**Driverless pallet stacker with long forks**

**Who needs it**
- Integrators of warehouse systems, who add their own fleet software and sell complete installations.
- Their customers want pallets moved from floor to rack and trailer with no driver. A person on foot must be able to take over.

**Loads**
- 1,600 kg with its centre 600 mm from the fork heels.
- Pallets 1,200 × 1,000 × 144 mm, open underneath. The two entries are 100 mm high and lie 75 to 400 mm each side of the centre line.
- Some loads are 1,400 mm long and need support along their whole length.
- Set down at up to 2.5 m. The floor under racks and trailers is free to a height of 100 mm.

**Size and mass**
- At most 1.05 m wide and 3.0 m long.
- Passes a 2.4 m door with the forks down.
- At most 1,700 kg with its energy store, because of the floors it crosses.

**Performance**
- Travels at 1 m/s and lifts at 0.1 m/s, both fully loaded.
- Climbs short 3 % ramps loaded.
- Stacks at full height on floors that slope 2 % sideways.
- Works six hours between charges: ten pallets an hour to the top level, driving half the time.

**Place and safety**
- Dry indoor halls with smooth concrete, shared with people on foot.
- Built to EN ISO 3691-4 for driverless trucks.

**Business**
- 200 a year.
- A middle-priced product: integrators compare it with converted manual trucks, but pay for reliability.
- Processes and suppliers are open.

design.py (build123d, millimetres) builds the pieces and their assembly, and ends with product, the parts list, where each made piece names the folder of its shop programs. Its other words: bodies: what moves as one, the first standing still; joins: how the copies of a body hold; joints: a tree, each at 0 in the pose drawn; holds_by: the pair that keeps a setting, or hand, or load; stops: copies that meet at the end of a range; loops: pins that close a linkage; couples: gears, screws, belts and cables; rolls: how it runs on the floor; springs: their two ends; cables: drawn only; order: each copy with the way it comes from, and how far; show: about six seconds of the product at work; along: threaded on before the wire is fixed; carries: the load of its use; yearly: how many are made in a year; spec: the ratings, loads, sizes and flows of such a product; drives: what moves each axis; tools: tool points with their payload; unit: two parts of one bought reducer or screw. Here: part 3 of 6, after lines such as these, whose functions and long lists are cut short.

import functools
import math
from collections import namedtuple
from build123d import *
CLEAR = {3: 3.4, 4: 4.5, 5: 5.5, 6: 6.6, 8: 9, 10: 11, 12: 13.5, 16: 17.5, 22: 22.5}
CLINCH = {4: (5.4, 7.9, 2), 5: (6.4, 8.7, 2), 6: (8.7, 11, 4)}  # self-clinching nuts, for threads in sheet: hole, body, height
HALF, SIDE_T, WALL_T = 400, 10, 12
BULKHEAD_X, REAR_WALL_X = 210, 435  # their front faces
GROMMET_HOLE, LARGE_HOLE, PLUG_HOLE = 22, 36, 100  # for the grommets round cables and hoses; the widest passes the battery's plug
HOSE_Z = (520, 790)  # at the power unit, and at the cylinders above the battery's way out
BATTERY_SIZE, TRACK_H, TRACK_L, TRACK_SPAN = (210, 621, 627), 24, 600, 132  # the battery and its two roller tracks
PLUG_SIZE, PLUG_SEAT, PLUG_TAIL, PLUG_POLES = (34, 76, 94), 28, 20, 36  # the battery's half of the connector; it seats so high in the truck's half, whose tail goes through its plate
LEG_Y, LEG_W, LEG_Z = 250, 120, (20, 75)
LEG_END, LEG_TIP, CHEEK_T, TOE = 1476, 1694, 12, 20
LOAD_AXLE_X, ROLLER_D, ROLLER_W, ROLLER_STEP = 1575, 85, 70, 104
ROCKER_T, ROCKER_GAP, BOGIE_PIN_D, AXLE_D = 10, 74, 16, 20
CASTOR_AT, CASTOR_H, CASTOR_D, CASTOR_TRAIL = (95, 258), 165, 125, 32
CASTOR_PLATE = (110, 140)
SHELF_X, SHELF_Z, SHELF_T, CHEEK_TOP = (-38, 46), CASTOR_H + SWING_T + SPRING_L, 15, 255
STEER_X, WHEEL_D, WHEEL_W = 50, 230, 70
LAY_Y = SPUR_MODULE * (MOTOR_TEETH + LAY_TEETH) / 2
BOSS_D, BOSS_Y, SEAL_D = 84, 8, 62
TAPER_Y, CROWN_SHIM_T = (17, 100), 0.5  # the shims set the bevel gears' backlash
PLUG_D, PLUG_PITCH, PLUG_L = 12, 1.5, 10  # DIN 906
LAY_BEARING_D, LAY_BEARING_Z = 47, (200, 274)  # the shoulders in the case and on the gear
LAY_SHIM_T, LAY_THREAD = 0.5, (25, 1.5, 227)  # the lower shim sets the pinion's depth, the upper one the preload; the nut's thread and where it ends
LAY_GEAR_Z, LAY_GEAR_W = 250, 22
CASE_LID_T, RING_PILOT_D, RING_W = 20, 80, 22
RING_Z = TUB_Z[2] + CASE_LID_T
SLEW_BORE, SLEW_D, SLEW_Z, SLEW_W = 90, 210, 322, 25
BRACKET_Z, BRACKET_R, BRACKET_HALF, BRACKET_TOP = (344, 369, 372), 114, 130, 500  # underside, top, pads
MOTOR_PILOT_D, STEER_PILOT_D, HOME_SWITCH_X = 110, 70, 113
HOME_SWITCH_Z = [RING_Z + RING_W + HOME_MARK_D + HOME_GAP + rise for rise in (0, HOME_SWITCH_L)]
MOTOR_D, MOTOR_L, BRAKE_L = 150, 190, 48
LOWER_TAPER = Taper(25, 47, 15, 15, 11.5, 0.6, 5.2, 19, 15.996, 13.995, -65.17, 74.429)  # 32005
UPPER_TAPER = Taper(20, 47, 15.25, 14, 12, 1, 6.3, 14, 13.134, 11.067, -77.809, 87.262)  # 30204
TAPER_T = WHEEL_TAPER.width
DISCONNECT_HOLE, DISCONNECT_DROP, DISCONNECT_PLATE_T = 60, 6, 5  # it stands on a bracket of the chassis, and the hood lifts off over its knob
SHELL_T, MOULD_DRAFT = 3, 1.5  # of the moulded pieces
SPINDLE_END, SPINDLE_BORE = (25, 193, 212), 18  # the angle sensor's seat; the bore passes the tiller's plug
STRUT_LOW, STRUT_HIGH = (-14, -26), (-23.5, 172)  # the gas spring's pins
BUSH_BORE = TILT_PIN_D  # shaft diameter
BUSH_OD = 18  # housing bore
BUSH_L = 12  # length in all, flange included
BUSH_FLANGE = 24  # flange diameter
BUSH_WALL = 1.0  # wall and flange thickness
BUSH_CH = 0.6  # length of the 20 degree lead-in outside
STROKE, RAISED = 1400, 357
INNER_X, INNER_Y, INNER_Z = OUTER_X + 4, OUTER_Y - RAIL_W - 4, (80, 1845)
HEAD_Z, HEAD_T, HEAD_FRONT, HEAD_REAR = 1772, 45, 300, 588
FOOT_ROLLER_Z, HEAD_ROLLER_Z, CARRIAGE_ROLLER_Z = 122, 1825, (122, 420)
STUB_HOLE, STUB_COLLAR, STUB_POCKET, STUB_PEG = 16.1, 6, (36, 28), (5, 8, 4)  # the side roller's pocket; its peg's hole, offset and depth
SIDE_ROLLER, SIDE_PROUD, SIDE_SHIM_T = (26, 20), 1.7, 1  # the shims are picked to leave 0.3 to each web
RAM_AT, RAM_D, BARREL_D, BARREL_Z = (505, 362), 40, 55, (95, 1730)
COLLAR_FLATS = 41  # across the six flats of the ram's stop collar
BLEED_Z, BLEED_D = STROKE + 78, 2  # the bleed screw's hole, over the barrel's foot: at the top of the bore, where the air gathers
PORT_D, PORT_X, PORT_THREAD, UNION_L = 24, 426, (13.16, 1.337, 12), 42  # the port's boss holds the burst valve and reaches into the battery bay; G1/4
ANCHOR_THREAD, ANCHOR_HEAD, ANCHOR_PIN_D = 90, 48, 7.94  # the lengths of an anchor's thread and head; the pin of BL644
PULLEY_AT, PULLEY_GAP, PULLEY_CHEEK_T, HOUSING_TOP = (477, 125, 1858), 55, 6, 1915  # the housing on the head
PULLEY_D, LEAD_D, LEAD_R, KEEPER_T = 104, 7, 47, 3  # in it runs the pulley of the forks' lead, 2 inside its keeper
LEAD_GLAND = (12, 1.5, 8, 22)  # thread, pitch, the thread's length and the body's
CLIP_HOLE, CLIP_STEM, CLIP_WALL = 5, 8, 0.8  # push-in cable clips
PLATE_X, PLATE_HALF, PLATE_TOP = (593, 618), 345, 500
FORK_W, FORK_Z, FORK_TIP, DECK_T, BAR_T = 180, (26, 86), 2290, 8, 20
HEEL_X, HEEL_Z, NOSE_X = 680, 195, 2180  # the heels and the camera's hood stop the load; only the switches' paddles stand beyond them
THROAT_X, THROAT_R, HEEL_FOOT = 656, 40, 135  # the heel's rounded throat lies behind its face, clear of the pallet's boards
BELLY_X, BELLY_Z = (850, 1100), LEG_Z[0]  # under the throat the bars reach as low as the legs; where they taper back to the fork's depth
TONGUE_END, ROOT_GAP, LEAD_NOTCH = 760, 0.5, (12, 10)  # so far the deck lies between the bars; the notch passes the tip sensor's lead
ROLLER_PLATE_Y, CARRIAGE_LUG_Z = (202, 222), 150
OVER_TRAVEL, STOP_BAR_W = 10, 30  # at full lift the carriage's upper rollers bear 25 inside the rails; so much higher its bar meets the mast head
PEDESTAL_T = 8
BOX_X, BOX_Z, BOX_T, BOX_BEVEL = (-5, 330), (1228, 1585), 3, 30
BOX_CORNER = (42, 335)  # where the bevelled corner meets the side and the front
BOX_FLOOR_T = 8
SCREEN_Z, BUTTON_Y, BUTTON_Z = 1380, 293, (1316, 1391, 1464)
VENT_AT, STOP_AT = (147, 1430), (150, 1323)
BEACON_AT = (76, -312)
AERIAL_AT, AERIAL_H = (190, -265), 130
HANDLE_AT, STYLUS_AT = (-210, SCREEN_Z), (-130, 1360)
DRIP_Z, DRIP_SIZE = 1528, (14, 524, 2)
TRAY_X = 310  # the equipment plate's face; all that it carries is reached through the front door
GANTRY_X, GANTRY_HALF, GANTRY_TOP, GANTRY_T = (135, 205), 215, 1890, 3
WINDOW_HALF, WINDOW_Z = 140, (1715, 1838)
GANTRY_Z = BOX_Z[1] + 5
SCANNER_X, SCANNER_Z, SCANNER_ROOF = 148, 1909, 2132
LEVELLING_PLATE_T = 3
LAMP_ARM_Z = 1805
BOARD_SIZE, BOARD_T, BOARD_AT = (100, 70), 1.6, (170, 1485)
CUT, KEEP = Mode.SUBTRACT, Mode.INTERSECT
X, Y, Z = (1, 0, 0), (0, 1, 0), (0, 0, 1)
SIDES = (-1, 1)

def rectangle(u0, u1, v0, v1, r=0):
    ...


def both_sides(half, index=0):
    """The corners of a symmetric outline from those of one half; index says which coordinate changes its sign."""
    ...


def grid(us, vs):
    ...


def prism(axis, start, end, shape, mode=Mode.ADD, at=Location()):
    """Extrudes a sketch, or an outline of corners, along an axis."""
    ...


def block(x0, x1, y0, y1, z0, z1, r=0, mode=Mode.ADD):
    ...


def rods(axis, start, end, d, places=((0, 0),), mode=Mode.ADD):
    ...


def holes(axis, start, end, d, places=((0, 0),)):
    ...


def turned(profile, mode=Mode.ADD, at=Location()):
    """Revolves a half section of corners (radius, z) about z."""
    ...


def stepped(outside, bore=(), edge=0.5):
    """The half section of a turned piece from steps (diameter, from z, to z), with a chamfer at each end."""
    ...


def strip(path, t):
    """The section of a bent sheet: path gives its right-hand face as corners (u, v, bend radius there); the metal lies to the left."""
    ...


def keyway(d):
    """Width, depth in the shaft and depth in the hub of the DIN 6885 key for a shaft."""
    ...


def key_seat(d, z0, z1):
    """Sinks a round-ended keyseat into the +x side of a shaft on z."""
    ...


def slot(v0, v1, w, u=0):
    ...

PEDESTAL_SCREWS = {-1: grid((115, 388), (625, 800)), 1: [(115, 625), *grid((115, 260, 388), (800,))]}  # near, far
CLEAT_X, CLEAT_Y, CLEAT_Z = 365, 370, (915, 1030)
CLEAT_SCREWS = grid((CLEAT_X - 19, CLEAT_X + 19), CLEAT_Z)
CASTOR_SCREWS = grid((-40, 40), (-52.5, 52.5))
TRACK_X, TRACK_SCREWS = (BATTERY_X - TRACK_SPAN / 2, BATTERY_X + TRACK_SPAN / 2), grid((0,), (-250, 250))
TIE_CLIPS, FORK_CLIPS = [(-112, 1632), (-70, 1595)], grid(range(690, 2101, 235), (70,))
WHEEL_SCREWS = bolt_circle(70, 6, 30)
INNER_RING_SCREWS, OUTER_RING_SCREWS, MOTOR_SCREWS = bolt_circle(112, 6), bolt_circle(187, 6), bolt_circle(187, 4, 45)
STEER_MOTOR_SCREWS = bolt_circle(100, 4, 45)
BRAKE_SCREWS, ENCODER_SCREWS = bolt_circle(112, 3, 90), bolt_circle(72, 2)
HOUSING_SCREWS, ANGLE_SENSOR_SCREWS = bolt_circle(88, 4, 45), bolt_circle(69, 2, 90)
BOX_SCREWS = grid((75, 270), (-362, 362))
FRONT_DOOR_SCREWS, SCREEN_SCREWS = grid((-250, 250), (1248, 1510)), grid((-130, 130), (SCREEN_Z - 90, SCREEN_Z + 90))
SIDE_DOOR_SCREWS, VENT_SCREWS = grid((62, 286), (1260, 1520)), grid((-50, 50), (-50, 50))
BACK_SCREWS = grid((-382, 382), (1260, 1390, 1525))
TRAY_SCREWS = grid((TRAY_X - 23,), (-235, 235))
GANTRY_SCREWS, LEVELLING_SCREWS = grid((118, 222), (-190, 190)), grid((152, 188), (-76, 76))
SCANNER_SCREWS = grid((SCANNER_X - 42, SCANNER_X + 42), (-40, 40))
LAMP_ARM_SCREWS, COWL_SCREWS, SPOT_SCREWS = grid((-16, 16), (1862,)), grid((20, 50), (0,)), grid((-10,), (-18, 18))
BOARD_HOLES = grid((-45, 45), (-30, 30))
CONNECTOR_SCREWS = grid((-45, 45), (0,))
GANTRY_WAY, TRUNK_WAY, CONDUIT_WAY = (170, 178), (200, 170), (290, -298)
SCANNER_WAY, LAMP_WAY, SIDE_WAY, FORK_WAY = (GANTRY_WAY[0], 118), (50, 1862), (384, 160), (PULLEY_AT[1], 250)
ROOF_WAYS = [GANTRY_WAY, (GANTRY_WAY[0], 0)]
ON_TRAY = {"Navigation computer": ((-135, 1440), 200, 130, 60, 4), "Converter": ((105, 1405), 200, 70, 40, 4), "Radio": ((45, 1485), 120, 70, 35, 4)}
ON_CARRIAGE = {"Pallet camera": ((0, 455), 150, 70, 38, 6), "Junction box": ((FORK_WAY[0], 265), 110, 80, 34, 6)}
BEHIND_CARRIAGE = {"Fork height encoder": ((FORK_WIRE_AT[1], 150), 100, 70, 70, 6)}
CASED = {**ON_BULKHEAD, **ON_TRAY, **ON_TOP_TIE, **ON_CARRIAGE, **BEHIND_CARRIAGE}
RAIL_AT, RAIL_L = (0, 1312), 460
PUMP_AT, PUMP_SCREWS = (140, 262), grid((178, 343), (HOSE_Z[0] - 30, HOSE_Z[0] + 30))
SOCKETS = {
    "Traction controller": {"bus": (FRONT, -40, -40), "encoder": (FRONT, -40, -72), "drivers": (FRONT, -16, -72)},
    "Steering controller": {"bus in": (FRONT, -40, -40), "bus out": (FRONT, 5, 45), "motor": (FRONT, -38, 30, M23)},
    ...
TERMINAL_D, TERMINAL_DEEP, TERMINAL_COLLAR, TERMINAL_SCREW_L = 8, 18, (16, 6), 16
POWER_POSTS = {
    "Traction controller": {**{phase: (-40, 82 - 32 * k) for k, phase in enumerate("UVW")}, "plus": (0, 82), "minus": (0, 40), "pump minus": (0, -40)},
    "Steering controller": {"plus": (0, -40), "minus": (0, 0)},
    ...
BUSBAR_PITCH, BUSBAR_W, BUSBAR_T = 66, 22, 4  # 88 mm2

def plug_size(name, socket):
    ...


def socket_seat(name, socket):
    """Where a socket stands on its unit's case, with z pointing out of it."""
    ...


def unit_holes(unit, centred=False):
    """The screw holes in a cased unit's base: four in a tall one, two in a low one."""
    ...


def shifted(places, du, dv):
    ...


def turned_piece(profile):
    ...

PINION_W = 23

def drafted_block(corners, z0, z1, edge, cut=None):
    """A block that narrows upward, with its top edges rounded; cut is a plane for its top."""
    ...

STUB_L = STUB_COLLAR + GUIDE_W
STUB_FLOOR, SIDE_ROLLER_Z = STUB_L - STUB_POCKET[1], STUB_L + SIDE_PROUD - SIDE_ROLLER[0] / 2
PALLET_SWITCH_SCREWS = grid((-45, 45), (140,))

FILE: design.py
def make_carriage_plate():
    t = PLATE_X[1] - PLATE_X[0]
    with BuildPart() as plate:
        prism("x", 0, t, both_sides([(PLATE_HALF, FORK_Z[0]), (PLATE_HALF, PLATE_TOP, 30)]))
        for side in SIDES:
            block(0, t, side * LEG_Y - FORK_W / 2 + BAR_T, side * LEG_Y + FORK_W / 2 - BAR_T, 0, FORK_Z[1] - DECK_T, mode=CUT)
            holes("x", 0, t, 6, shifted(PALLET_SWITCH_SCREWS, side * LEG_Y, 0))
        prism("x", 0, t, rectangle(-170, 50, 215, 400, 30), CUT)
        holes("x", 0, t, GROMMET_HOLE, [FORK_WAY])
        holes("x", 0, t, 6, [place for unit in (*ON_CARRIAGE.values(), *BEHIND_CARRIAGE.values()) for place in unit_holes(unit)])
    return plate.part


def make_roller_plate():
    t = ROLLER_PLATE_Y[1] - ROLLER_PLATE_Y[0]
    with BuildPart() as plate:
        prism("y", 0, t, [(PLATE_X[0], 80), (PLATE_X[0], PLATE_TOP - 30), (482, CARRIAGE_ROLLER_Z[1] + 42, 25), (482, 80, 25)])
        holes("y", 0, t, STUB_HOLE, grid((INNER_X,), CARRIAGE_ROLLER_Z))
    return plate.part


STOP_BAR_TOP = HEAD_Z - STROKE - OVER_TRAVEL


def make_stop_bar():
    with BuildPart() as bar:
        block(0, STOP_BAR_W, -ROLLER_PLATE_Y[0], ROLLER_PLATE_Y[0], -STOP_BAR_W, 0)
    return bar.part


def make_fork_bar():
    """Flush with the deck's top as far as the tongue reaches, so that no seam crosses the throat. Its back is bevelled and welded through to the plate, flush beside the pallet switch."""
    low, top = FORK_Z[0], FORK_Z[1] - DECK_T
    heel = [(THROAT_X, FORK_Z[1], THROAT_R), (THROAT_X, HEEL_FOOT, 8), (HEEL_X, HEEL_FOOT, 3), (HEEL_X, HEEL_Z, 20), (PLATE_X[1], HEEL_Z)]
    belly = [(PLATE_X[1], BELLY_Z), (BELLY_X[0], BELLY_Z), (BELLY_X[1], low)]
    with BuildPart() as bar:
        prism("y", 0, BAR_T, [*belly, (NOSE_X - 150, low, 300), (NOSE_X, top - BAR_T), (NOSE_X, top), (TONGUE_END, top), (TONGUE_END, FORK_Z[1]), *heel])
    return bar.part


def make_drilled_fork_bar():
    with BuildPart() as bar:
        add(make_fork_bar())
        holes("y", 0, CLIP_STEM + 2, CLIP_HOLE, FORK_CLIPS)  # for the clips of the tip sensor's lead
    return bar.part


TIP_SENSOR_SCREWS = [(FORK_TIP - 50, 0), (FORK_TIP - 25, 0)]


def make_fork_deck():
    """Its tongue is welded through to both bars, along its sides and at its shoulders; seams and throats are ground smooth."""
    half, (long, wide) = FORK_W / 2, LEAD_NOTCH
    root, edge = PLATE_X[1], half - BAR_T - ROOT_GAP
    tongue = [(root, edge - wide), (root + long, edge - wide, 4), (root + long, edge), (TONGUE_END, edge), (TONGUE_END, half)]
    with BuildPart() as deck:
        prism("z", -DECK_T, 0, both_sides([*tongue, (NOSE_X, half, 60), (FORK_TIP, 48, 25)], 1))
        block(LEG_END, LEG_TIP - 16, -42, 42, -DECK_T, 0, 12, CUT)
        holes("z", -DECK_T, 0, 4, TIP_SENSOR_SCREWS)
    return deck.part


def make_fork_nose():
    with BuildPart() as nose:
        prism("z", 0, BAR_T, [(NOSE_X, 20), (FORK_TIP - 2, 20), (FORK_TIP - 2, 46, 22), (NOSE_X, FORK_W / 2 - 3)])
    return nose.part


def make_camera_hood():
    """Its legs run down the plate on both sides of the camera, flush with the heels."""
    foot = PLATE_TOP - 40
    with BuildPart() as hood:
        prism("x", PLATE_X[0], HEEL_X, strip(both_sides([(120, foot), (120, PLATE_TOP + 150, 10)]), 4))
        block(*PLATE_X, -PLATE_HALF, PLATE_HALF, foot, PLATE_TOP, mode=CUT)
    return hood.part


# ---------------------------------------------------------------- pedestal and control box
def pedestal_plate(side):
    top = BOX_Z[0]
    rear_leg = [(350, 775, 10), (350, 598, 3), (427, 598, 3)] if side < 0 else [(427, 775, 10)]  # the far plate ends above the battery's hatch
    with BuildPart() as plate:
        flange = [(HALF + PEDESTAL_T, 598), (HALF + PEDESTAL_T, top, 20), (338, top)]
        prism("x", 0, 450, strip([(side * c[0], *c[1:]) for c in flange][::side], PEDESTAL_T))
        prism("y", -450, 450, [(84, 598, 3), (147, 598, 3), (147, 775, 10), *rear_leg, (427, 1000, 600), (307, top - 24), (307, top + 5),
                               (35, top + 5), (35, top - 28), (277, 1125, 215), (277, 852, 8), (84, 852, 34)], KEEP)
        holes("y", -450, 450, 8, PEDESTAL_SCREWS[side])
        holes("z", top - PEDESTAL_T, top, CLEAR[8], BOX_SCREWS)
        if side > 0:
            holes("y", HALF, HALF + PEDESTAL_T, 5, CLEAT_SCREWS)
    return plate.part


def make_near_pedestal_plate():
    return pedestal_plate(-1)


def make_far_pedestal_plate():
    return pedestal_plate(1)


def box_plan(inset=0):
    """The corners of the box's walls from above, counter-clockwise from the far rear one."""
    (front, rear), (x, y) = BOX_X, BOX_CORNER
    turn = math.atan2(HALF - y, x - front)
    return both_sides([(rear, HALF - inset), (x + inset * math.tan(turn / 2), HALF - inset), (front + inset, y - inset * math.tan(math.pi / 4 - turn / 2))], 1)


EAVES_Z = BOX_Z[1] - BOX_BEVEL


def make_box_shell():
    front, rear = BOX_X
    with BuildPart() as shell:
        prism("z", BOX_Z[0], EAVES_Z, strip([(rear, HALF - 30), *[(x, y, 2 * BOX_T) for x, y in box_plan()], (rear, 30 - HALF)], BOX_T))
        prism("x", front, front + BOX_T, rectangle(-235, 235, 1262, 1496, 10), CUT)
        prism("y", -HALF, HALF, rectangle(76, 272, 1274, 1506, 10), CUT)
        holes("x", front, front + BOX_T, CLINCH[5][0], FRONT_DOOR_SCREWS)
        holes("x", front, front + BOX_T, CLEAR[22], grid((-BUTTON_Y, BUTTON_Y), BUTTON_Z))
        holes("y", -HALF, HALF, CLINCH[5][0], SIDE_DOOR_SCREWS)
        holes("x", rear - BOX_T, rear, CLINCH[5][0], BACK_SCREWS)
    return shell.part


def make_box_floor():
    corners = box_plan(BOX_T)
    with BuildPart() as floor:
        prism("z", 0, BOX_FLOOR_T, [(min(x, BOX_X[1] - BOX_T), y, 4) for x, y in corners])
        holes("z", 0, BOX_FLOOR_T, 8, BOX_SCREWS)
        holes("z", 0, BOX_FLOOR_T, CLEAR[6], TRAY_SCREWS)
        holes("z", 0, BOX_FLOOR_T, GROMMET_HOLE, [TRUNK_WAY])
    return floor.part


def make_box_roof():
    """A flat top with five flanges folded down 45 degrees; their corners are welded and dressed."""
    r, slant, rise = BOX_T, BOX_T * math.sqrt(0.5), BOX_BEVEL - BOX_T
    tangent = r * math.tan(math.pi / 8)
    eaves, top = box_plan(slant), box_plan(slant + rise + tangent)
    with BuildPart() as roof:
        prism("z", BOX_Z[1] - BOX_T, BOX_Z[1], top)
        for k in range(5):
            a, b, c, d = (Vector(*p) for p in (eaves[k], eaves[k + 1], top[k + 1], top[k]))
            along = (b - a).normalized()
            inward = Vector(Z).cross(along)
            a, d = (p + along * 0.5 * (k > 0) for p in (a, d))
            b, c = (p - along * 0.5 * (k < 4) for p in (b, c))
            hinge = Axis(d + Vector(0, 0, BOX_Z[1] - BOX_T - r), along)
            edge = [p + Vector(0, 0, BOX_Z[1] - BOX_T) for p in (d, c)]
            cut = Face(Wire.make_polygon([*edge, edge[1] + Vector(0, 0, BOX_T), edge[0] + Vector(0, 0, BOX_T)]))
            revolve(cut, hinge, 45)
            knee = [p + (Vector(Z) - inward).normalized() * r - Vector(0, 0, r) for p in edge]
            flange = Face(Wire.make_polygon([a + Vector(0, 0, EAVES_Z), b + Vector(0, 0, EAVES_Z), knee[1], knee[0]]))
            extrude(flange, BOX_T, dir=Vector(Z) - inward)
        low, high = BOX_Z[1] - BOX_T, BOX_Z[1]
        holes("z", low, high, CLEAR[22], [BEACON_AT, CONDUIT_WAY, AERIAL_AT])
        holes("z", low, high, CLINCH[6][0], GANTRY_SCREWS)
        holes("z", low, high, LARGE_HOLE, ROOF_WAYS)
    return roof.part


def make_box_back():
    with BuildPart() as back:
        prism("x", 0, 2, both_sides([(HALF - 2, BOX_Z[0] + 1, 4), (HALF - 2, EAVES_Z + 2, 4), (HALF - BOX_BEVEL, BOX_Z[1] - 1, 4)]))
        holes("x", 0, 2, CLEAR[5], BACK_SCREWS)
    return back.part

def make_front_door():
    with BuildPart() as door:
        prism("x", 0, BOX_T, rectangle(-262, 262, 1236, 1522, 6))
        prism("x", 0, BOX_T, rectangle(-101, 101, SCREEN_Z - 76, SCREEN_Z + 76, 2), CUT)
        holes("x", 0, BOX_T, CLEAR[5], FRONT_DOOR_SCREWS)
        holes("x", 0, BOX_T, CLEAR[4], SCREEN_SCREWS)
        holes("x", 0, BOX_T, CLEAR[22], [HANDLE_AT])
    return door.part


def make_drip_strip():
    deep, long, t = DRIP_SIZE
    with BuildPart() as drip:
        prism("z", 0, t, both_sides([(0, long / 2), (deep, long / 2, 8)], 1))
    return drip.part


FRAME_T = 15


def make_screen_frame():
    with BuildPart() as frame:
        prism("x", -FRAME_T, 0, both_sides([(150, SCREEN_Z - 122, 8), (178, SCREEN_Z + 124, 8)]))
        prism("x", -FRAME_T, 0, rectangle(-101, 101, SCREEN_Z - 76, SCREEN_Z + 76, 2), CUT)
        holes("x", -9, 0, 4, SCREEN_SCREWS)
        holes("x", -FRAME_T, 0, 4, [STYLUS_AT])
    return frame.part


def make_side_door():
    x, z = VENT_AT
    with BuildPart() as door:
        prism("y", 0, 2, rectangle(52, 296, 1250, 1530, 8))
        prism("y", 0, 2, rectangle(x - 45, x + 45, z - 45, z + 45, 4), CUT)
        holes("y", 0, 2, CLINCH[4][0], shifted(VENT_SCREWS, x, z))
        holes("y", 0, 2, CLEAR[22], [STOP_AT])
        holes("y", 0, 2, CLEAR[5], SIDE_DOOR_SCREWS)
    return door.part


RAIL_SCREWS = shifted([(10 - RAIL_L / 2, 0), (RAIL_L / 2 - 10, 0)], *RAIL_AT)


def make_equipment_plate():
    floor = BOX_Z[0] + BOX_FLOOR_T
    with BuildPart() as plate:
        prism("y", -260, 260, strip([(TRAY_X - 40, floor), (TRAY_X + BOX_T, floor, 2 * BOX_T), (TRAY_X + BOX_T, 1535)], BOX_T))
        holes("z", floor, floor + BOX_T, CLINCH[6][0], TRAY_SCREWS)
        holes("x", TRAY_X, TRAY_X + BOX_T, CLINCH[4][0], [p for unit in ON_TRAY.values() for p in unit_holes(unit)] + RAIL_SCREWS)
        holes("x", TRAY_X, TRAY_X + BOX_T, 3, shifted(BOARD_HOLES, *BOARD_AT))
    return plate.part


def make_output_board():
    with BuildPart() as board:
        block(-BOARD_SIZE[0] / 2, BOARD_SIZE[0] / 2, -BOARD_SIZE[1] / 2, BOARD_SIZE[1] / 2, 0, BOARD_T)
        holes("z", 0, BOARD_T, 3.2, BOARD_HOLES)
    return board.part


# ---------------------------------------------------------------- gantry
def gantry_outline():
    return both_sides([(GANTRY_HALF, GANTRY_Z), (GANTRY_HALF, GANTRY_TOP, 70)])


def make_gantry_foot():
    with BuildPart() as foot:
        block(105, 235, -230, 230, 0, GANTRY_Z - BOX_Z[1], 10)
        holes("z", 0, 5, CLEAR[6], GANTRY_SCREWS)
        holes("z", 0, 5, LARGE_HOLE, ROOF_WAYS)
    return foot.part


def make_gantry_rear():
    with BuildPart() as cheek:
        prism("x", 0, GANTRY_T, gantry_outline())
        prism("x", 0, GANTRY_T, rectangle(-WINDOW_HALF, WINDOW_HALF, *WINDOW_Z, 28), CUT)
    return cheek.part


def make_gantry_front():
    with BuildPart() as cheek:
        add(make_gantry_rear())
        holes("x", 0, GANTRY_T, CLINCH[6][0], LAMP_ARM_SCREWS)
        holes("x", 0, GANTRY_T, GROMMET_HOLE, [LAMP_WAY])
    return cheek.part


def make_gantry_band():
    with BuildPart() as band:
        prism("x", GANTRY_X[0] + GANTRY_T, GANTRY_X[1] - GANTRY_T, strip(gantry_outline(), GANTRY_T))
        holes("z", GANTRY_TOP - GANTRY_T, GANTRY_TOP, CLINCH[6][0], LEVELLING_SCREWS)
        holes("z", GANTRY_TOP - GANTRY_T, GANTRY_TOP, GROMMET_HOLE, [SCANNER_WAY])
    return band.part


def make_gantry_lining():
    with BuildPart() as lining:
        prism("x", GANTRY_X[0] + GANTRY_T, GANTRY_X[1] - GANTRY_T, strip(both_sides([(-WINDOW_HALF, GANTRY_Z), (-WINDOW_HALF, WINDOW_Z[1], 28)]), GANTRY_T))
    return lining.part


def make_levelling_plate():
    with BuildPart() as plate:
        block(110, 230, -90, 90, 0, LEVELLING_PLATE_T, 8)
        holes("z", 0, LEVELLING_PLATE_T, CLEAR[6], LEVELLING_SCREWS)
    return plate.part


def make_scanner_bracket():
    base, back = SCANNER_Z - 4, SCANNER_X + 80
    with BuildPart() as bracket:
        prism("y", -90, 90, strip([(66, base), (back, base, 8), (back, SCANNER_ROOF, 8), (92, SCANNER_ROOF, 8), (92, SCANNER_ROOF - 22)], 4))
        prism("z", base, SCANNER_ROOF, both_sides([(66, 90, 12), (back - 28, 90, 6), (back - 12, 32), (back, 32)], 1), KEEP)
        for side in SIDES:
            block(60, back, *sorted((side * 60, side * 95)), SCANNER_Z + 20, SCANNER_ROOF, mode=CUT)
        holes("z", base, SCANNER_Z, CLEAR[6], LEVELLING_SCREWS + SCANNER_SCREWS)
    return bracket.part


def make_lamp_arm():
    x, low = GANTRY_X[0], LAMP_ARM_Z - 4
    with BuildPart() as arm:
        prism("y", -30, 30, strip([(-45, low), (x, low, 8), (x, 1880)], 4))
        holes("x", x - 4, x, CLEAR[6], LAMP_ARM_SCREWS)
        holes("z", low, LAMP_ARM_Z, CLEAR[5], COWL_SCREWS)
        holes("z", low, LAMP_ARM_Z, 4, SPOT_SCREWS)
        holes("z", low, LAMP_ARM_Z, 10)  # clears the scar of the cowl's gate
    return arm.part


COWL_TOP = LAMP_ARM_Z - 4


def cowl_body(inset=0):
    return drafted_block(rectangle(inset - 77, 124 - inset, inset - 67, 67 - inset, 30 - inset), 1690, COWL_TOP - inset, 12 - inset)


def under_cowl():
    """The room below the cowl's lower edge, from the side."""
    return [(-120, 1650), (170, 1650), (170, 1742), (28, 1742, 10), (14, 1700, 10), (-120, 1700)]


def make_camera_cowl():
    with BuildPart() as cowl:
        add(cowl_body())
        add(cowl_body(SHELL_T), mode=CUT)
        prism("y", -70, 70, under_cowl(), CUT)
        holes("z", COWL_TOP - SHELL_T, COWL_TOP, CLEAR[5], COWL_SCREWS + SPOT_SCREWS)
    return cowl.part


# ---------------------------------------------------------------- standard parts
CAP_HEAD = {3: (5.5, 2.5), 4: (7, 3), 5: (8.5, 4), 6: (10, 5), 8: (13, 6), 10: (16, 8), 12: (18, 10)}  # across, key


def screw_size(standard):
    d, length = standard.split()[1].lstrip("M").split("x")
    return float(d), float(length)


@functools.cache
def make_screw(standard):
    kind, (d, length) = standard.split()[0], screw_size(standard)
    shank = [(0, -length), (d / 2 - 0.1 * d, -length), (d / 2, 0.1 * d - length)]
    with BuildPart() as screw:
        if kind == "ISO4762":
            (across_head, key), top = CAP_HEAD[d], d
            turned(shank + [(d / 2, 0), (across_head / 2, 0), (across_head / 2, 0.9 * d), (across_head / 2 - 0.1 * d, d), (0, d)])
        elif kind == "ISO10642":
            key, top = d * 2 / 3, 0
            turned(shank + [(d / 2, -0.62 * d), (1.12 * d, 0), (0, 0)])
        elif kind == "TAPPING":
            key, top = d * 0.5, 0.83 * d
            turned([(0, -length), (0.5, -length), (d / 2, 0.8 * d - length), (d / 2, 0), (0.95 * d, 0), (0.95 * d, 0.48 * d), (0.635 * d, top), (0, top)])
        else:
            key, top = d * 0.62, 0.55 * d
            turned(shank + [(d / 2, 0), (0.875 * d, 0), (0.875 * d, 0.08 * d), (0.7 * d, 0.36 * d), (0.4 * d, top), (0, top)])
        with BuildSketch(Plane.XY.offset(top)):
            RegularPolygon(key / 2, 6, major_radius=False)
        extrude(amount=-0.4 * d, mode=CUT)
    return screw.part


@functools.cache
def make_ring(bore, outside, width):
    """A washer, spacer, shim or seal."""
    with BuildPart() as ring:
        rods("z", 0, width, outside)
        holes("z", 0, width, bore)
    return ring.part


@functools.cache
def make_nut(d, across_flats, height):
    with BuildPart() as nut:
        with BuildSketch():
            RegularPolygon(across_flats / 2, 6, major_radius=False)
        extrude(amount=height)
        holes("z", 0, height, d)
    return nut.part


def make_circlip(groove, outside, t, mouth):
    with BuildPart() as clip:
        add(make_ring(groove, outside, t))
        block(0, outside, -mouth / 2, mouth / 2, 0, t, mode=CUT)
    return clip.part


@functools.cache
def make_clinch_nut(d):
    shank, body, height = CLINCH[d]
    return turned_piece([(d / 2, -0.9), (shank / 2, -0.9), (shank / 2, 0), (body / 2, 0), (body / 2, height), (d / 2, height)])


def make_oil_plug():  # its thread tapers 1:16
    with BuildPart() as plug:
        rods("z", -PLUG_L, 0, PLUG_D)
        chamfer(plug.edges().filter_by(GeomType.CIRCLE), 0.6 * PLUG_PITCH)
        with BuildSketch():
            RegularPolygon(3, 6, major_radius=False)
        extrude(amount=-5, mode=CUT)
    return plug.part


def make_o_ring(bore, cord):
    with BuildPart() as ring:
        Torus((bore + cord) / 2, cord / 2)
    return ring.part


def make_grommet(hole):
    neck = hole / 2
    return turned_piece([(neck - 3, -5), (neck - 0.5, -5), (neck + 0.4, -3.5), (neck + 0.4, 0), (neck + 3, 0), (neck + 3, 2, 1), (neck - 3, 2, 1)])


def make_plug_grommet():
    """Its slit diaphragm closes round the battery's leads, and gives way to their plug."""
    reach = PLUG_HOLE / 2 - 4
    with BuildPart() as grommet:
        add(make_grommet(PLUG_HOLE))
        rods("z", 0, 2, PLUG_HOLE)
        block(-reach, reach, -0.5, 0.5, 0, 2, mode=CUT)
        block(-0.5, 0.5, -reach, reach, 0, 2, mode=CUT)
        holes("z", 0, 2, 14, grid((0,), (-PLUG_POLES / 2, PLUG_POLES / 2)))
    return grommet.part


def make_dowel(d, length):
    return turned_piece(stepped([(d, 0, length)], edge=0.1 * d))


def make_key(d, z0, z1):
    """The DIN 6885 key in the +x side of a shaft."""
    w, sunk, rise = keyway(d)
    with BuildPart() as key:
        prism("x", d / 2 - sunk, d / 2 + rise - 0.3, slot(z0, z1, w))
    return key.part


def make_inner_race(bore, outside, width):
    return make_ring(bore, bore + 0.32 * (outside - bore), width)


def make_outer_race(bore, outside, width):
    return make_ring(bore + 0.32 * (outside - bore) + 0.6, outside, width)


def make_taper_outer_ring(size):
    slope = math.tan(math.radians(size.angle))
    with BuildPart() as ring:
        Cylinder(size.outside / 2, size.cup, align=(Align.CENTER, Align.CENTER, Align.MIN))
        fillet(ring.edges().filter_by(GeomType.CIRCLE).sort_by(Axis.Z)[0], size.corner)
        Cone(0.04 - size.apex * slope, 0.04 + (size.cup - size.apex) * slope, size.cup, align=(Align.CENTER, Align.CENTER, Align.MIN), mode=Mode.SUBTRACT)
    return ring.part


def make_taper_inner_ring(size):
    half = math.radians(size.angle - size.lean)  # the roller's own taper
    slope = math.tan(math.radians(size.lean) - half)
    long, front = 0.68 * size.cone, size.width - size.cone
    low, high = size.width - 0.87 * size.cone, size.width - 0.19 * size.cone  # the raceway lies between two ribs
    r_low, r_high = (low - size.apex) * slope + 0.05, (high - size.apex) * slope + 0.05
    cage = (size.bore + size.outside) / 4 + 0.2 * size.roller
    flare = 0.41 * size.cone * math.tan(math.radians(size.lean))
    with BuildPart() as ring:
        with Locations((0, 0, (low + high) / 2)):
            Cone(cage - flare, cage + flare, 0.82 * size.cone)
            Cone(cage - flare - 0.12 * size.roller, cage + flare - 0.12 * size.roller, 0.82 * size.cone, mode=Mode.SUBTRACT)
        with Locations(*[Rot(0, 0, 360 * k / size.rollers) * Pos(0, 0, size.apex) * Rot(0, size.lean, 0) * Pos(0, 0, size.reach) for k in range(size.rollers)]):
            Cone((size.reach - long / 2) * math.tan(half), (size.reach + long / 2) * math.tan(half), long)
        with BuildSketch(Plane.XZ):
            Polygon((size.bore / 2, front), (r_low + 0.12 * size.roller, front), (r_low + 0.12 * size.roller, low), (r_low, low), (r_high, high),
                    (r_high + 0.35 * size.roller, high), (r_high + 0.35 * size.roller, size.width), (size.bore / 2, size.width), align=None)
        revolve(axis=Axis.Z)
        fillet(ring.edges().filter_by(GeomType.CIRCLE).group_by(Axis.Z)[-1].sort_by(SortBy.RADIUS)[0], size.corner)
    return ring.part


def make_shaft_nut(d, outside, height):
    with BuildPart() as nut:
        add(make_ring(d, outside, height))
        with PolarLocations(outside / 2, 4):
            Box(4, 5, 2 * height, mode=CUT)
    return nut.part


def make_sealing_cap():
    return turned_piece([(0, 5), (28, 5), (28, 0), (SEAL_D / 2, 0), (SEAL_D / 2, 7), (0, 7)])


def make_clevis_pin(grip):
    return turned_piece(stepped([(12, -2, 0), (8, 0, grip + 0.3), (6, grip + 0.3, grip + 1.05), (8, grip + 1.05, grip + 3)]))


@functools.cache
def make_flanged_bush():
    lead = BUSH_CH * math.tan(math.radians(20))
    with BuildPart() as bush:
        with Locations((0, 0, BUSH_WALL - BUSH_L)):
            Cylinder(BUSH_OD / 2, BUSH_L, align=(Align.CENTER, Align.CENTER, Align.MIN))
        chamfer(bush.edges().filter_by(GeomType.CIRCLE).sort_by(Axis.Z)[0], BUSH_CH, lead, reference=bush.faces().filter_by(GeomType.CYLINDER)[0])
        Cylinder(BUSH_FLANGE / 2, BUSH_WALL, align=(Align.CENTER, Align.CENTER, Align.MIN))
        Cylinder(BUSH_BORE / 2, 3 * BUSH_L, mode=Mode.SUBTRACT)
        fillet(bush.edges().filter_by(GeomType.CIRCLE).group_by(Axis.Z)[-1].sort_by(SortBy.RADIUS)[0], 0.9 * BUSH_WALL)  # the bend
        with Locations((0, -BUSH_FLANGE / 2, 0)):
            Box(0.1 + 0.008 * BUSH_OD, BUSH_FLANGE, 3 * BUSH_L, mode=Mode.SUBTRACT)  # the joint
    return bush.part


def make_standoff():
    with BuildPart() as standoff:
        add(make_nut(3, 5.5, 10))
        rods("z", 0, 2, 4)
        rods("z", -5, 0, 3)
    return standoff.part


# ---------------------------------------------------------------- bought units of the running gear and drives
def make_load_roller():
    return turned_piece([(AXLE_D / 2, 0.3), (15, 0.3), (15, 2), (ROLLER_D / 2, 2, 3), (ROLLER_D / 2, 2 + ROLLER_W, 3), (15, 2 + ROLLER_W), (15, ROCKER_GAP - 0.3), (AXLE_D / 2, ROCKER_GAP - 0.3)])


def make_castor_plate():
    long, wide = CASTOR_PLATE
    with BuildPart() as plate:
        block(-long / 2, long / 2, -wide / 2, wide / 2, CASTOR_H - 10, CASTOR_H, 8)
        holes("z", CASTOR_H - 10, CASTOR_H, CLEAR[10], CASTOR_SCREWS)
        rods("z", CASTOR_H - 20, CASTOR_H - 10, 72)
    return plate.part


def make_castor_fork():
    axle = (CASTOR_TRAIL, CASTOR_D / 2)
    with BuildPart() as fork:
        prism("y", -34, 34, [(-38, CASTOR_H - 20.2), (-38, CASTOR_H - 34), (axle[0] - 12, axle[1] - 16, 12), (axle[0] + 20, axle[1] - 16, 12), (42, CASTOR_H - 20.2)])
        block(-50, 60, -28, 28, 0, CASTOR_H - 29, mode=CUT)
        rods("y", -28, 28, 20, [axle])
    return fork.part


def make_castor_wheel():
    return turned_piece([(10.05, -27.5), (20, -27.5), (20, -25), (CASTOR_D / 2, -25, 6), (CASTOR_D / 2, 25, 6), (20, 25), (20, 27.5), (10.05, 27.5)])


def make_drive_wheel():
    half = WHEEL_W / 2
    with BuildPart() as wheel:
        turned([(22.5, -20), (84, -20), (90, -half), (98, -half), (98, half), (92, half), (90, -8, 6), (22.5, -8)])
        holes("z", -20, -8, CLEAR[10], WHEEL_SCREWS)
    return wheel.part


def make_drive_tyre():
    return turned_piece([(98, -WHEEL_W / 2), (WHEEL_D / 2, -WHEEL_W / 2, 6), (WHEEL_D / 2, WHEEL_W / 2, 6), (98, WHEEL_W / 2)])


LAY_KEY, PINION_Z, STEER_KEY = (LAY_GEAR_Z + 1, LAY_GEAR_Z + 21), LAY_GEAR_Z, (RING_Z + 1, RING_Z + 21)
PINION_KEY = (PINION_Z + 1.5, PINION_Z + 21.5)


LOWER_CONE_Z = (LAY_BEARING_Z[0] + LAY_SHIM_T, LAY_BEARING_Z[0] + LAY_SHIM_T + LOWER_TAPER.width)


def make_bevel_pinion():
    """A nut clamps the lower cone against the collar behind the teeth; the gear and the upper cone stand on a shoulder."""
    (collar, nut), (d, _, end), top = LOWER_CONE_Z, LAY_THREAD, LAY_BEARING_Z[1] + UPPER_TAPER.cone
    with BuildPart() as shaft:
        turned([(0, 163), (9, 163), (12.5, 185), (12.5, collar - 6), (14.5, collar - 4), (14.5, collar), (12.505, collar), (12.505, nut - 1), (d / 2, nut - 1), (d / 2, end),
                (11.5, end), (11.5, LAY_GEAR_Z), (10.005, LAY_GEAR_Z), (10.005, top - 1), (9, top), (0, top)])
        key_seat(20, *LAY_KEY)
    return shaft.part


def make_crown_wheel():
    w, _, rise = keyway(30)
    start, end = TAPER_Y[0] + TAPER_T + CROWN_SHIM_T, TAPER_Y[1] - CROWN_SHIM_T
    with BuildPart() as wheel:
        turned([(15, start), (21, start), (21, 44), (70, 46), (70, LAY_Y - 12.8), (48, LAY_Y - 9.3), (46, 56), (23, 58), (23, 88), (21, 90), (21, end), (15, end)])
        block(0, 15 + rise, -w / 2, w / 2, start, end, mode=CUT)
    return wheel.part


def make_slewing_inner_ring():
    with BuildPart() as ring:
        add(make_ring(SLEW_BORE, 148, SLEW_W))
        holes("z", 0, SLEW_W, CLEAR[8], INNER_RING_SCREWS)
        holes("z", 15, SLEW_W, 14, INNER_RING_SCREWS)
    return ring.part


def make_slewing_outer_ring():
    with BuildPart() as ring:
        add(make_ring(148.4, SLEW_D - 0.03, SLEW_W))
        holes("z", 0, SLEW_W, 8, OUTER_RING_SCREWS)
    return ring.part


def make_traction_stator():
    with BuildPart() as motor:
        rods("z", 0, MOTOR_L, MOTOR_D)
        rods("z", 0, 12, 20, MOTOR_SCREWS)
        rods("z", 0, 12, 172)
        rods("z", -4, 0, MOTOR_PILOT_D - 0.04)
        rods("z", -72, 0, 50)
        block(60, 104, -36, 36, 134, 186, 4)  # terminal box
        holes("z", 28, 168, 91)
        holes("z", -72, MOTOR_L, 20.2)
        holes("z", 0, 12, CLEAR[8], MOTOR_SCREWS)
        holes("z", MOTOR_L - 16, MOTOR_L, 6, BRAKE_SCREWS)
    return motor.part


def make_traction_rotor():
    seat = BRACKET_Z[2]
    with BuildPart() as rotor:
        turned(stepped([(14, PINION_Z - 3, PINION_Z - 1.1), (13.4, PINION_Z - 1.1, PINION_Z), (14.02, PINION_Z, PINION_Z + PINION_W), (20, PINION_Z + PINION_W, seat + 30), (90, seat + 30, seat + 166), (20, seat + 166, seat + MOTOR_L + BRAKE_L + 26)]))
        key_seat(14, *PINION_KEY)
    return rotor.part


def make_brake_magnet():
    with BuildPart() as brake:
        turned([(24, 0), (64, 0), (64, BRAKE_L, 2), (13, BRAKE_L), (13, 20), (24, 20), (24, 14.2), (48, 14.2), (48, 5.8), (24, 5.8)])
        holes("z", 0, BRAKE_L, CLEAR[6], BRAKE_SCREWS)
        holes("z", BRAKE_L - 12, BRAKE_L, 4, ENCODER_SCREWS)
    return brake.part


def make_brake_disc():
    return turned_piece([(9.99, 1), (20, 1), (20, 6), (47, 6), (47, 14), (20, 14), (20, 19), (9.99, 19)])


def make_hollow_encoder(bore, body, height, screws, d):
    with BuildPart() as encoder:
        rods("z", 0, height, body)
        rods("z", 0, 3, 2 * math.hypot(*screws[0]) + 2.5 * d)
        holes("z", 0, height, bore)
        holes("z", 0, 3, CLEAR[d], screws)
    return encoder.part


def make_angle_sensor():
    with BuildPart() as sensor:
        add(make_hollow_encoder(SPINDLE_END[0] + 0.2, 56, 20, ANGLE_SENSOR_SCREWS, 3))
        holes("z", 0, 4, 46)
    return sensor.part


def make_steering_motor():
    with BuildPart() as motor:
        block(-45, 45, -45, 45, 0, 12, 6)
        turned([(11.2, -42), (STEER_PILOT_D / 2 - 0.02, -42), (STEER_PILOT_D / 2 - 0.02, 0), (40, 0), (40, 98), (38, 98), (38, 196), (30, 200), (30, 224), (0, 224), (0, -10), (11.2, -10)])
        holes("z", 0, 12, CLEAR[8], STEER_MOTOR_SCREWS)
    return motor.part


def make_steering_shaft():
    with BuildPart() as shaft:
        turned(stepped([(21.98, RING_Z + 0.5, RING_Z + RING_W), (28, RING_Z + RING_W, BRACKET_Z[2] - 42.5), (22.2, BRACKET_Z[2] - 42.5, BRACKET_Z[2] - 10.5)]))
        key_seat(22, *STEER_KEY)
        holes("z", RING_Z, RING_Z + 19, 8)
    return shaft.part


def make_home_switch():
    return turned_piece(stepped([(12, *HOME_SWITCH_Z)]))


def make_power_unit():
    """Tank, valve block and motor, one above the other."""
    (x, y), z = PUMP_AT, HOSE_Z[0]
    low, high = z - 46, z + 46
    with BuildPart() as unit:
        block(x - 80, x + 66, y - 72, y + 86, CHEEK_TOP + 7, low, 18)
        block(x - 60, BULKHEAD_X, y - 62, y + 56, low, high, 3)
        block(BULKHEAD_X - 10, BULKHEAD_X, 166, 354, low + 2, high - 2)
        rods("z", high, high + 214, 124, [PUMP_AT])
        rods("z", high + 214, high + 238, 104, [PUMP_AT])
        rods("x", x - 110, x - 60, 36, [(y + 20, z)])  # the lowering valve's coil
        rods("x", x - 85, x - 60, 22, [(y - 30, z)])  # relief valve
        rods("z", low, low + 18, 30, [(x - 62, y - 50)])  # filler
        holes("x", BULKHEAD_X - 10, BULKHEAD_X, CLEAR[10], PUMP_SCREWS)
    return unit.part


def make_cylinder_barrel():
    length = BARREL_Z[1] - BARREL_Z[0]
    r = BARREL_D / 2
    with BuildPart() as barrel:
        turned([(0, 0), (r, 0), (r, length - 2), (r - 2, length), (RAM_D / 2 + 0.05, length), (RAM_D / 2 + 0.05, STROKE + 80), (22.6, STROKE + 80), (22.6, 40), (0, 40)])
        holes("z", 0, 26, 12)
        turned(rectangle(r - 1, r + 1, length - 82, length - 80), CUT)  # the seam of the screwed-on gland
        mouth, port = PORT_X - RAM_AT[0], [(0, HOSE_Z[1] - BARREL_Z[0])]
        rods("x", mouth, -23, PORT_D, port)
        holes("x", mouth, 0, 6, port)
        holes("x", mouth, mouth + PORT_THREAD[2] + 3, PORT_THREAD[0], port)
        bleed = [(0, BLEED_Z)]
        rods("x", -r - 4, -23, 14, bleed)
        rods("x", -r - 9, -r - 4, 10, bleed)  # the bleed screw, shut on its boss
        holes("x", -r, 0, BLEED_D, bleed)
    return barrel.part


def make_hose_union():
    """Stud, swivel nut and the hose's ferrule."""
    d, _, length = PORT_THREAD
    with BuildPart() as union:
        add(make_nut(6, 19, 20))
        rods("z", -length, 0, d)
        rods("z", 20, UNION_L, 17)
        holes("z", -length, UNION_L, 6)
    return union.part


def make_lead_pulley():
    hub, groove = PULLEY_GAP / 2 - 0.5, LEAD_D / 2 + 0.5
    return turned_piece(stepped([(22, -hub, -8), (PULLEY_D, -8, -groove), (2 * LEAD_R - LEAD_D, -groove, groove), (PULLEY_D, groove, 8), (22, 8, hub)], [(8.1, -hub, hub)]))


def make_cylinder_ram():
    """A plunger: the oil passes along the flats of the stop collar at its foot, so the port may be at any height."""
    top = HEAD_Z - BARREL_Z[0]
    with BuildPart() as ram:
        turned(stepped([(45, 40, 80), (RAM_D, 80, top)]))
        with BuildSketch():
            RegularPolygon(COLLAR_FLATS / 2, 6, major_radius=False, rotation=30)
        extrude(amount=top, mode=KEEP)
        holes("z", top - 28, top, 12)
    return ram.part


def make_side_roller_holder():
    """A light press fit in its stub, clocked by the peg; it is drawn out to change the shim."""
    (d, w), foot = SIDE_ROLLER, STUB_FLOOR + SIDE_SHIM_T
    with BuildPart() as holder:
        turned(stepped([(STUB_POCKET[0] + 0.025, foot, STUB_L)]))
        block(-w / 2 - 0.3, w / 2 + 0.3, -d / 2 - 0.5, d / 2 + 0.5, SIDE_ROLLER_Z - d / 2 - 0.5, STUB_L, mode=CUT)
        rods("x", -w / 2 - 1, w / 2 + 1, 12, [(0, SIDE_ROLLER_Z)])
        rods("z", STUB_FLOOR - STUB_PEG[2] + 1, foot, STUB_PEG[0] - 0.2, [(0, STUB_PEG[1])])
    return holder.part


def make_battery_track():  # its rollers are drawn fixed
    places = [(y, TRACK_H - 10) for y in range(25 - TRACK_L // 2, TRACK_L // 2, 50)]
    with BuildPart() as track:
        block(-15, 15, -TRACK_L / 2, TRACK_L / 2, 0, TRACK_H - 4)
        block(-13, 13, -TRACK_L / 2, TRACK_L / 2, 2, TRACK_H, mode=CUT)
        rods("x", -12, 12, 20, places)
        rods("x", -14, 14, 6, places)
        holes("z", 0, 2, CLEAR[6], TRACK_SCREWS)
    return track.part


def make_chain_anchor():
    with BuildPart() as anchor:
        rods("z", -ANCHOR_THREAD, 0, 16)
        block(-11, 11, -18, 18, 0, ANCHOR_HEAD, 3)
        rods("y", -21, 21, ANCHOR_PIN_D, [(0, 36)])
    return anchor.part


STRUT_L = math.dist(STRUT_LOW, STRUT_HIGH)


def make_gas_spring_tube():
    with BuildPart() as tube:
        turned([(0, 7), (5, 7), (5, 16), (11, 20), (11, 124), (5.05, 124), (5.05, 24), (0, 24)])
        rods("y", -5, 5, 16)
        holes("y", -5, 5, 8.1)
    return tube.part


def make_gas_spring_rod():
    with BuildPart() as rod:
        rods("z", 68, STRUT_L - 6, 10)
        rods("y", -5, 5, 16, [(0, STRUT_L)])
        holes("y", -5, 5, 8.1, [(0, STRUT_L)])
    return rod.part


# ---------------------------------------------------------------- bought electrics
CELL_ROWS, CELL_TOP = (-50, 50), BATTERY_SIZE[2] - 30
POLES, POLE_D, POLE_H, POLE_LEAD_Z = grid(CELL_ROWS, (282,)), 22, 22, 14  # on the end cell of each row, below the tray's rim


def make_battery():
    deep, wide, high = BATTERY_SIZE
    with BuildPart() as battery:
        block(-deep / 2, deep / 2, -wide / 2, wide / 2, 0, high, 5)
        block(5 - deep / 2, deep / 2 - 5, 5 - wide / 2, wide / 2 - 5, CELL_TOP, high, mode=CUT)
        cells = [(x, 101 * (k - 2.5)) for x in CELL_ROWS for k in range(6)]
        rods("z", CELL_TOP, CELL_TOP + 6, 30, shifted(cells, 0, -12))  # valves
        for x, y in cells[:5] + cells[6:11]:
            block(x - 38, x - 20, y + 22, y + 78, CELL_TOP, CELL_TOP + 8, 8)  # insulated cell links
        block(CELL_ROWS[0] - 9, CELL_ROWS[1] + 9, -301, -283, CELL_TOP, CELL_TOP + 8, 8)
        rods("z", CELL_TOP, CELL_TOP + POLE_H, POLE_D, POLES)
    return battery.part


def make_pole_cover():
    with BuildPart() as cover:
        turned([(0, POLE_H), (POLE_D / 2 - 0.2, POLE_H), (POLE_D / 2 - 0.2, 0), (17, 0), (17, POLE_H + 4, 3), (0, POLE_H + 4)])
        holes("y", -20, 0, 13.5, [(0, POLE_LEAD_Z)])
    return cover.part


def make_battery_socket():
    thick, wide, _ = (size / 2 for size in PLUG_SIZE)
    with BuildPart() as socket:
        block(-55, 55, -30, 30, 0, 6, 6)
        block(-36, 36, -60, 60, 0, 58, 6)
        block(1 - thick, thick - 1, 1 - wide, wide - 1, -PLUG_TAIL, 0, 4)
        block(-thick - 0.1, thick + 0.1, -wide - 0.1, wide + 0.1, PLUG_SEAT, 58, 5, CUT)
        block(thick - 3, thick + 1, 10, 16, PLUG_SEAT, 58)  # the coding rib
        holes("z", 0, 6, CLEAR[6], CONNECTOR_SCREWS)
    return socket.part


def make_battery_plug():
    (thick, wide, _), long = (size / 2 for size in PLUG_SIZE), PLUG_SIZE[2]
    with BuildPart() as plug:
        block(-thick, thick, -wide, wide, 0, long, 5)
        block(thick - 3.2, thick, 9.8, 16.2, 0, 32, mode=CUT)
        for side in SIDES:
            prism("x", side * (thick - 5), side * thick, rectangle(10 - wide, wide - 10, 44, long - 14, 8), CUT)  # finger grips
    return plug.part


def make_lead_gland():
    d, _, length, body = LEAD_GLAND
    with BuildPart() as gland:
        add(make_nut(LEAD_D, 15, body - 6))
        turned([(0, -length), (d / 2, -length), (d / 2, 0), (7, 0), (7, body, 3), (0, body)])
        holes("z", -length, body, LEAD_D)
    return gland.part


def make_push_clip(d):
    """Stands on z = 0, with its cable along x."""
    r = d / 2 + CLIP_WALL
    with BuildPart() as clip:
        prism("x", -5, 5, both_sides([(r + 2, 0), (r, 2 * r, r - 0.5)]))
        rods("z", -CLIP_STEM, 0, CLIP_HOLE + 0.04)
        holes("x", -5, 5, d, [(0, r)])
        block(-5, 5, -0.3 * d, 0.3 * d, r, 2 * r, mode=CUT)
    return clip.part


def make_cased_unit(name, fins=0, round_body=False):
    """A case on a base plate with screw holes, and its sockets and posts."""
    _, w, h, deep, d = CASED[name]
    with BuildPart() as case:
        block(-w / 2, w / 2, -h / 2, h / 2, 0, 4, 4)
        if round_body:
            rods("z", 4, deep, h - 4)
        else:
            block(16 - w / 2, w / 2 - 16, -h / 2, h / 2, 4, deep, 3)
        for k in range(fins):
            u = (k - (fins - 1) / 2) * (w - 44) / fins
            block(u - 2, u + 2, 24 - h / 2, h / 2, deep - 6, deep, mode=CUT)
        for socket in SOCKETS.get(name, ()):
            across_plug, long = plug_size(name, socket)
            turned([(0, -3), (across_plug / 2, -3), (across_plug / 2, long - 1), (across_plug / 2 - 1, long), (0, long)], at=socket_seat(name, socket))
        if name in POWER_POSTS:
            top = deep + TERMINAL_COLLAR[1]
            rods("z", deep, top, TERMINAL_COLLAR[0], POWER_POSTS[name].values())
            holes("z", top - TERMINAL_DEEP, top, TERMINAL_D, POWER_POSTS[name].values())
        holes("z", 0, 4, CLEAR[d], unit_holes(CASED[name], True))
    return case.part


def make_terminal_screw():
    washer = 2
    with BuildPart() as screw:
        with Locations((0, 0, washer)):
            add(make_screw(f"ISO4762 M{TERMINAL_D}x{TERMINAL_SCREW_L + washer}"))
        rods("z", 0, washer, TERMINAL_COLLAR[0])
    return screw.part


def make_busbar():
    with BuildPart() as bar:
        block(-BUSBAR_W / 2, BUSBAR_PITCH + BUSBAR_W / 2, -BUSBAR_W / 2, BUSBAR_W / 2, 0, BUSBAR_T, 6)
        holes("z", 0, BUSBAR_T, CLEAR[TERMINAL_D] + 0.5, grid((0, BUSBAR_PITCH), (0,)))
    return bar.part

def make_cable_lug(size):
    with BuildPart() as lug:
        block(-size.wide / 2, size.reach if size.rise else 18, -size.wide / 2, size.wide / 2, 0, size.thick, size.wide / 2 - 2)
        if size.rise:
            rods("z", 0, size.rise, size.barrel, [(size.reach, 0)])
        else:
            rods("x", 14, size.reach, size.barrel, [(0, size.barrel / 2 + 0.5)])
        holes("z", 0, size.thick, TERMINAL_D + 0.4)
    return lug.part


def make_din_rail():  # 35 mm top-hat rail
    with BuildPart() as din:
        prism("x", -RAIL_L / 2, RAIL_L / 2, both_sides([(13.5, 0), (13.5, 6.5), (17.5, 6.5), (17.5, 7.5), (12.5, 7.5), (12.5, 1)]))
        holes("z", 0, 1, CLEAR[4], shifted(RAIL_SCREWS, -RAIL_AT[0], -RAIL_AT[1]))
    return din.part


def make_rail_module(wide, high, deep):
    with BuildPart() as module:
        prism("x", -wide / 2, wide / 2, both_sides([(0, 7.5), (17.5, 7.5), (17.5, 6.5), (15.5, 6.5), (15.5, 4), (high / 2, 4), (high / 2, deep - 22), (high / 2 - 14, deep - 22), (high / 2 - 14, deep, 2)]))
    return module.part


def panel_control(head):
    """A control for a 22 mm hole: its head's half section above the panel, and the barrel and contacts behind."""
    return turned_piece([(0, -40), (9.5, -40), (9.5, -15), (11, -15), (11, 0), *head])


def make_stop_button():
    return panel_control([(14.5, 0), (14.5, 10), (9, 10), (9, 16), (20, 16), (20, 32, 10), (0, 32)])


def make_push_button():
    return panel_control([(14.5, 0), (14.5, 8, 1), (11, 8), (11, 14, 2), (0, 14)])


def make_pilot_lamp():
    return panel_control([(14.5, 0), (14.5, 16, 9), (0, 16)])


def make_selector():
    with BuildPart() as switch:
        add(panel_control([(14.5, 0), (14.5, 9, 2), (0, 9)]))
        block(-3, 3, -12, 12, 9, 24, 2)
    return switch.part


def make_gauge(d):
    return panel_control([(d / 2, 0), (d / 2, 8, 2), (d / 2 - 4, 8), (d / 2 - 4, 6), (0, 6)])


def make_disconnect_knob():
    return turned_piece([(0, -16), (11, -16), (11, 0), (16, 0), (16, 14), (25, 18), (25, 40, 5), (0, 40)])


def make_disconnect_switch():
    with BuildPart() as switch:
        block(-28, 28, -30, 30, -90, -DISCONNECT_PLATE_T - 10, 5)
        rods("z", -DISCONNECT_PLATE_T - 10, -DISCONNECT_PLATE_T, 36)
        holes("z", -20, 0, 22)
    return switch.part


def make_beacon_base():
    return panel_control([(46, 0), (46, 42, 3), (0, 42)])


def make_beacon_lens():
    return turned_piece([(0, 42), (44, 42), (42, 136, 26), (0, 136)])


def make_aerial():
    return turned_piece([(0, -15), (11, -15), (11, 0), (15, 0), (15, 10, 3), (5, 16), (3.5, AERIAL_H, 3), (0, AERIAL_H)])


def make_door_handle():
    with BuildPart() as handle:
        turned([(0, -15), (11, -15), (11, 0), (0, 0)])
        prism("z", 0, 4, slot(-36, 36, 30))
        prism("z", 4, 12, slot(-28, 28, 14))
    return handle.part


def make_stylus_holder():
    return turned_piece([(0, -8), (2, -8), (2, 0), (8, 0), (8, 10, 3), (0, 10)])


def make_cable_cleat():
    """Stands on z = 0, with the trunk along y."""
    axis = HALF - CLEAT_Y
    with BuildPart() as cleat:
        prism("y", -10, 10, both_sides([(27, 0), (27, axis + 12, 3)]))
        holes("y", -10, 10, 14.2, [(0, axis)])
        holes("z", 0, axis + 12, CLEAR[5], [(x - CLEAT_X, 0) for x, _ in CLEAT_SCREWS[::2]])
    return cleat.part


def make_conduit_gland():
    return turned_piece([(8.2, -14), (11, -14), (11, 0), (16, 0), (16, 8), (13, 8), (13, 24), (8.2, 24)])


def make_touch_screen():
    with BuildPart() as screen:
        block(-100, 100, -75, 75, 0, BOX_T + FRAME_T - 2, 2)
        block(-140, 140, -100, 100, -4, 0, 4)
        block(-118, 118, -80, 80, -42, -4, 4)
        holes("z", -4, 0, CLEAR[4], shifted(SCREEN_SCREWS, 0, -SCREEN_Z))
    return screen.part


def make_filter_fan():
    with BuildPart() as fan:
        block(-56, 56, -56, 56, 0, 6, 4)
        block(-44.5, 44.5, -44.5, 44.5, -36, 0, 5)
        for k in range(14):
            block(-42, 42, 6 * k - 40.5, 6 * k - 37.5, 2, 6, mode=CUT)  # louvres
        block(-42, 42, -42, 42, -36, 2.5, 4, CUT)
        holes("z", 0, 6, CLEAR[4], VENT_SCREWS)
    return fan.part
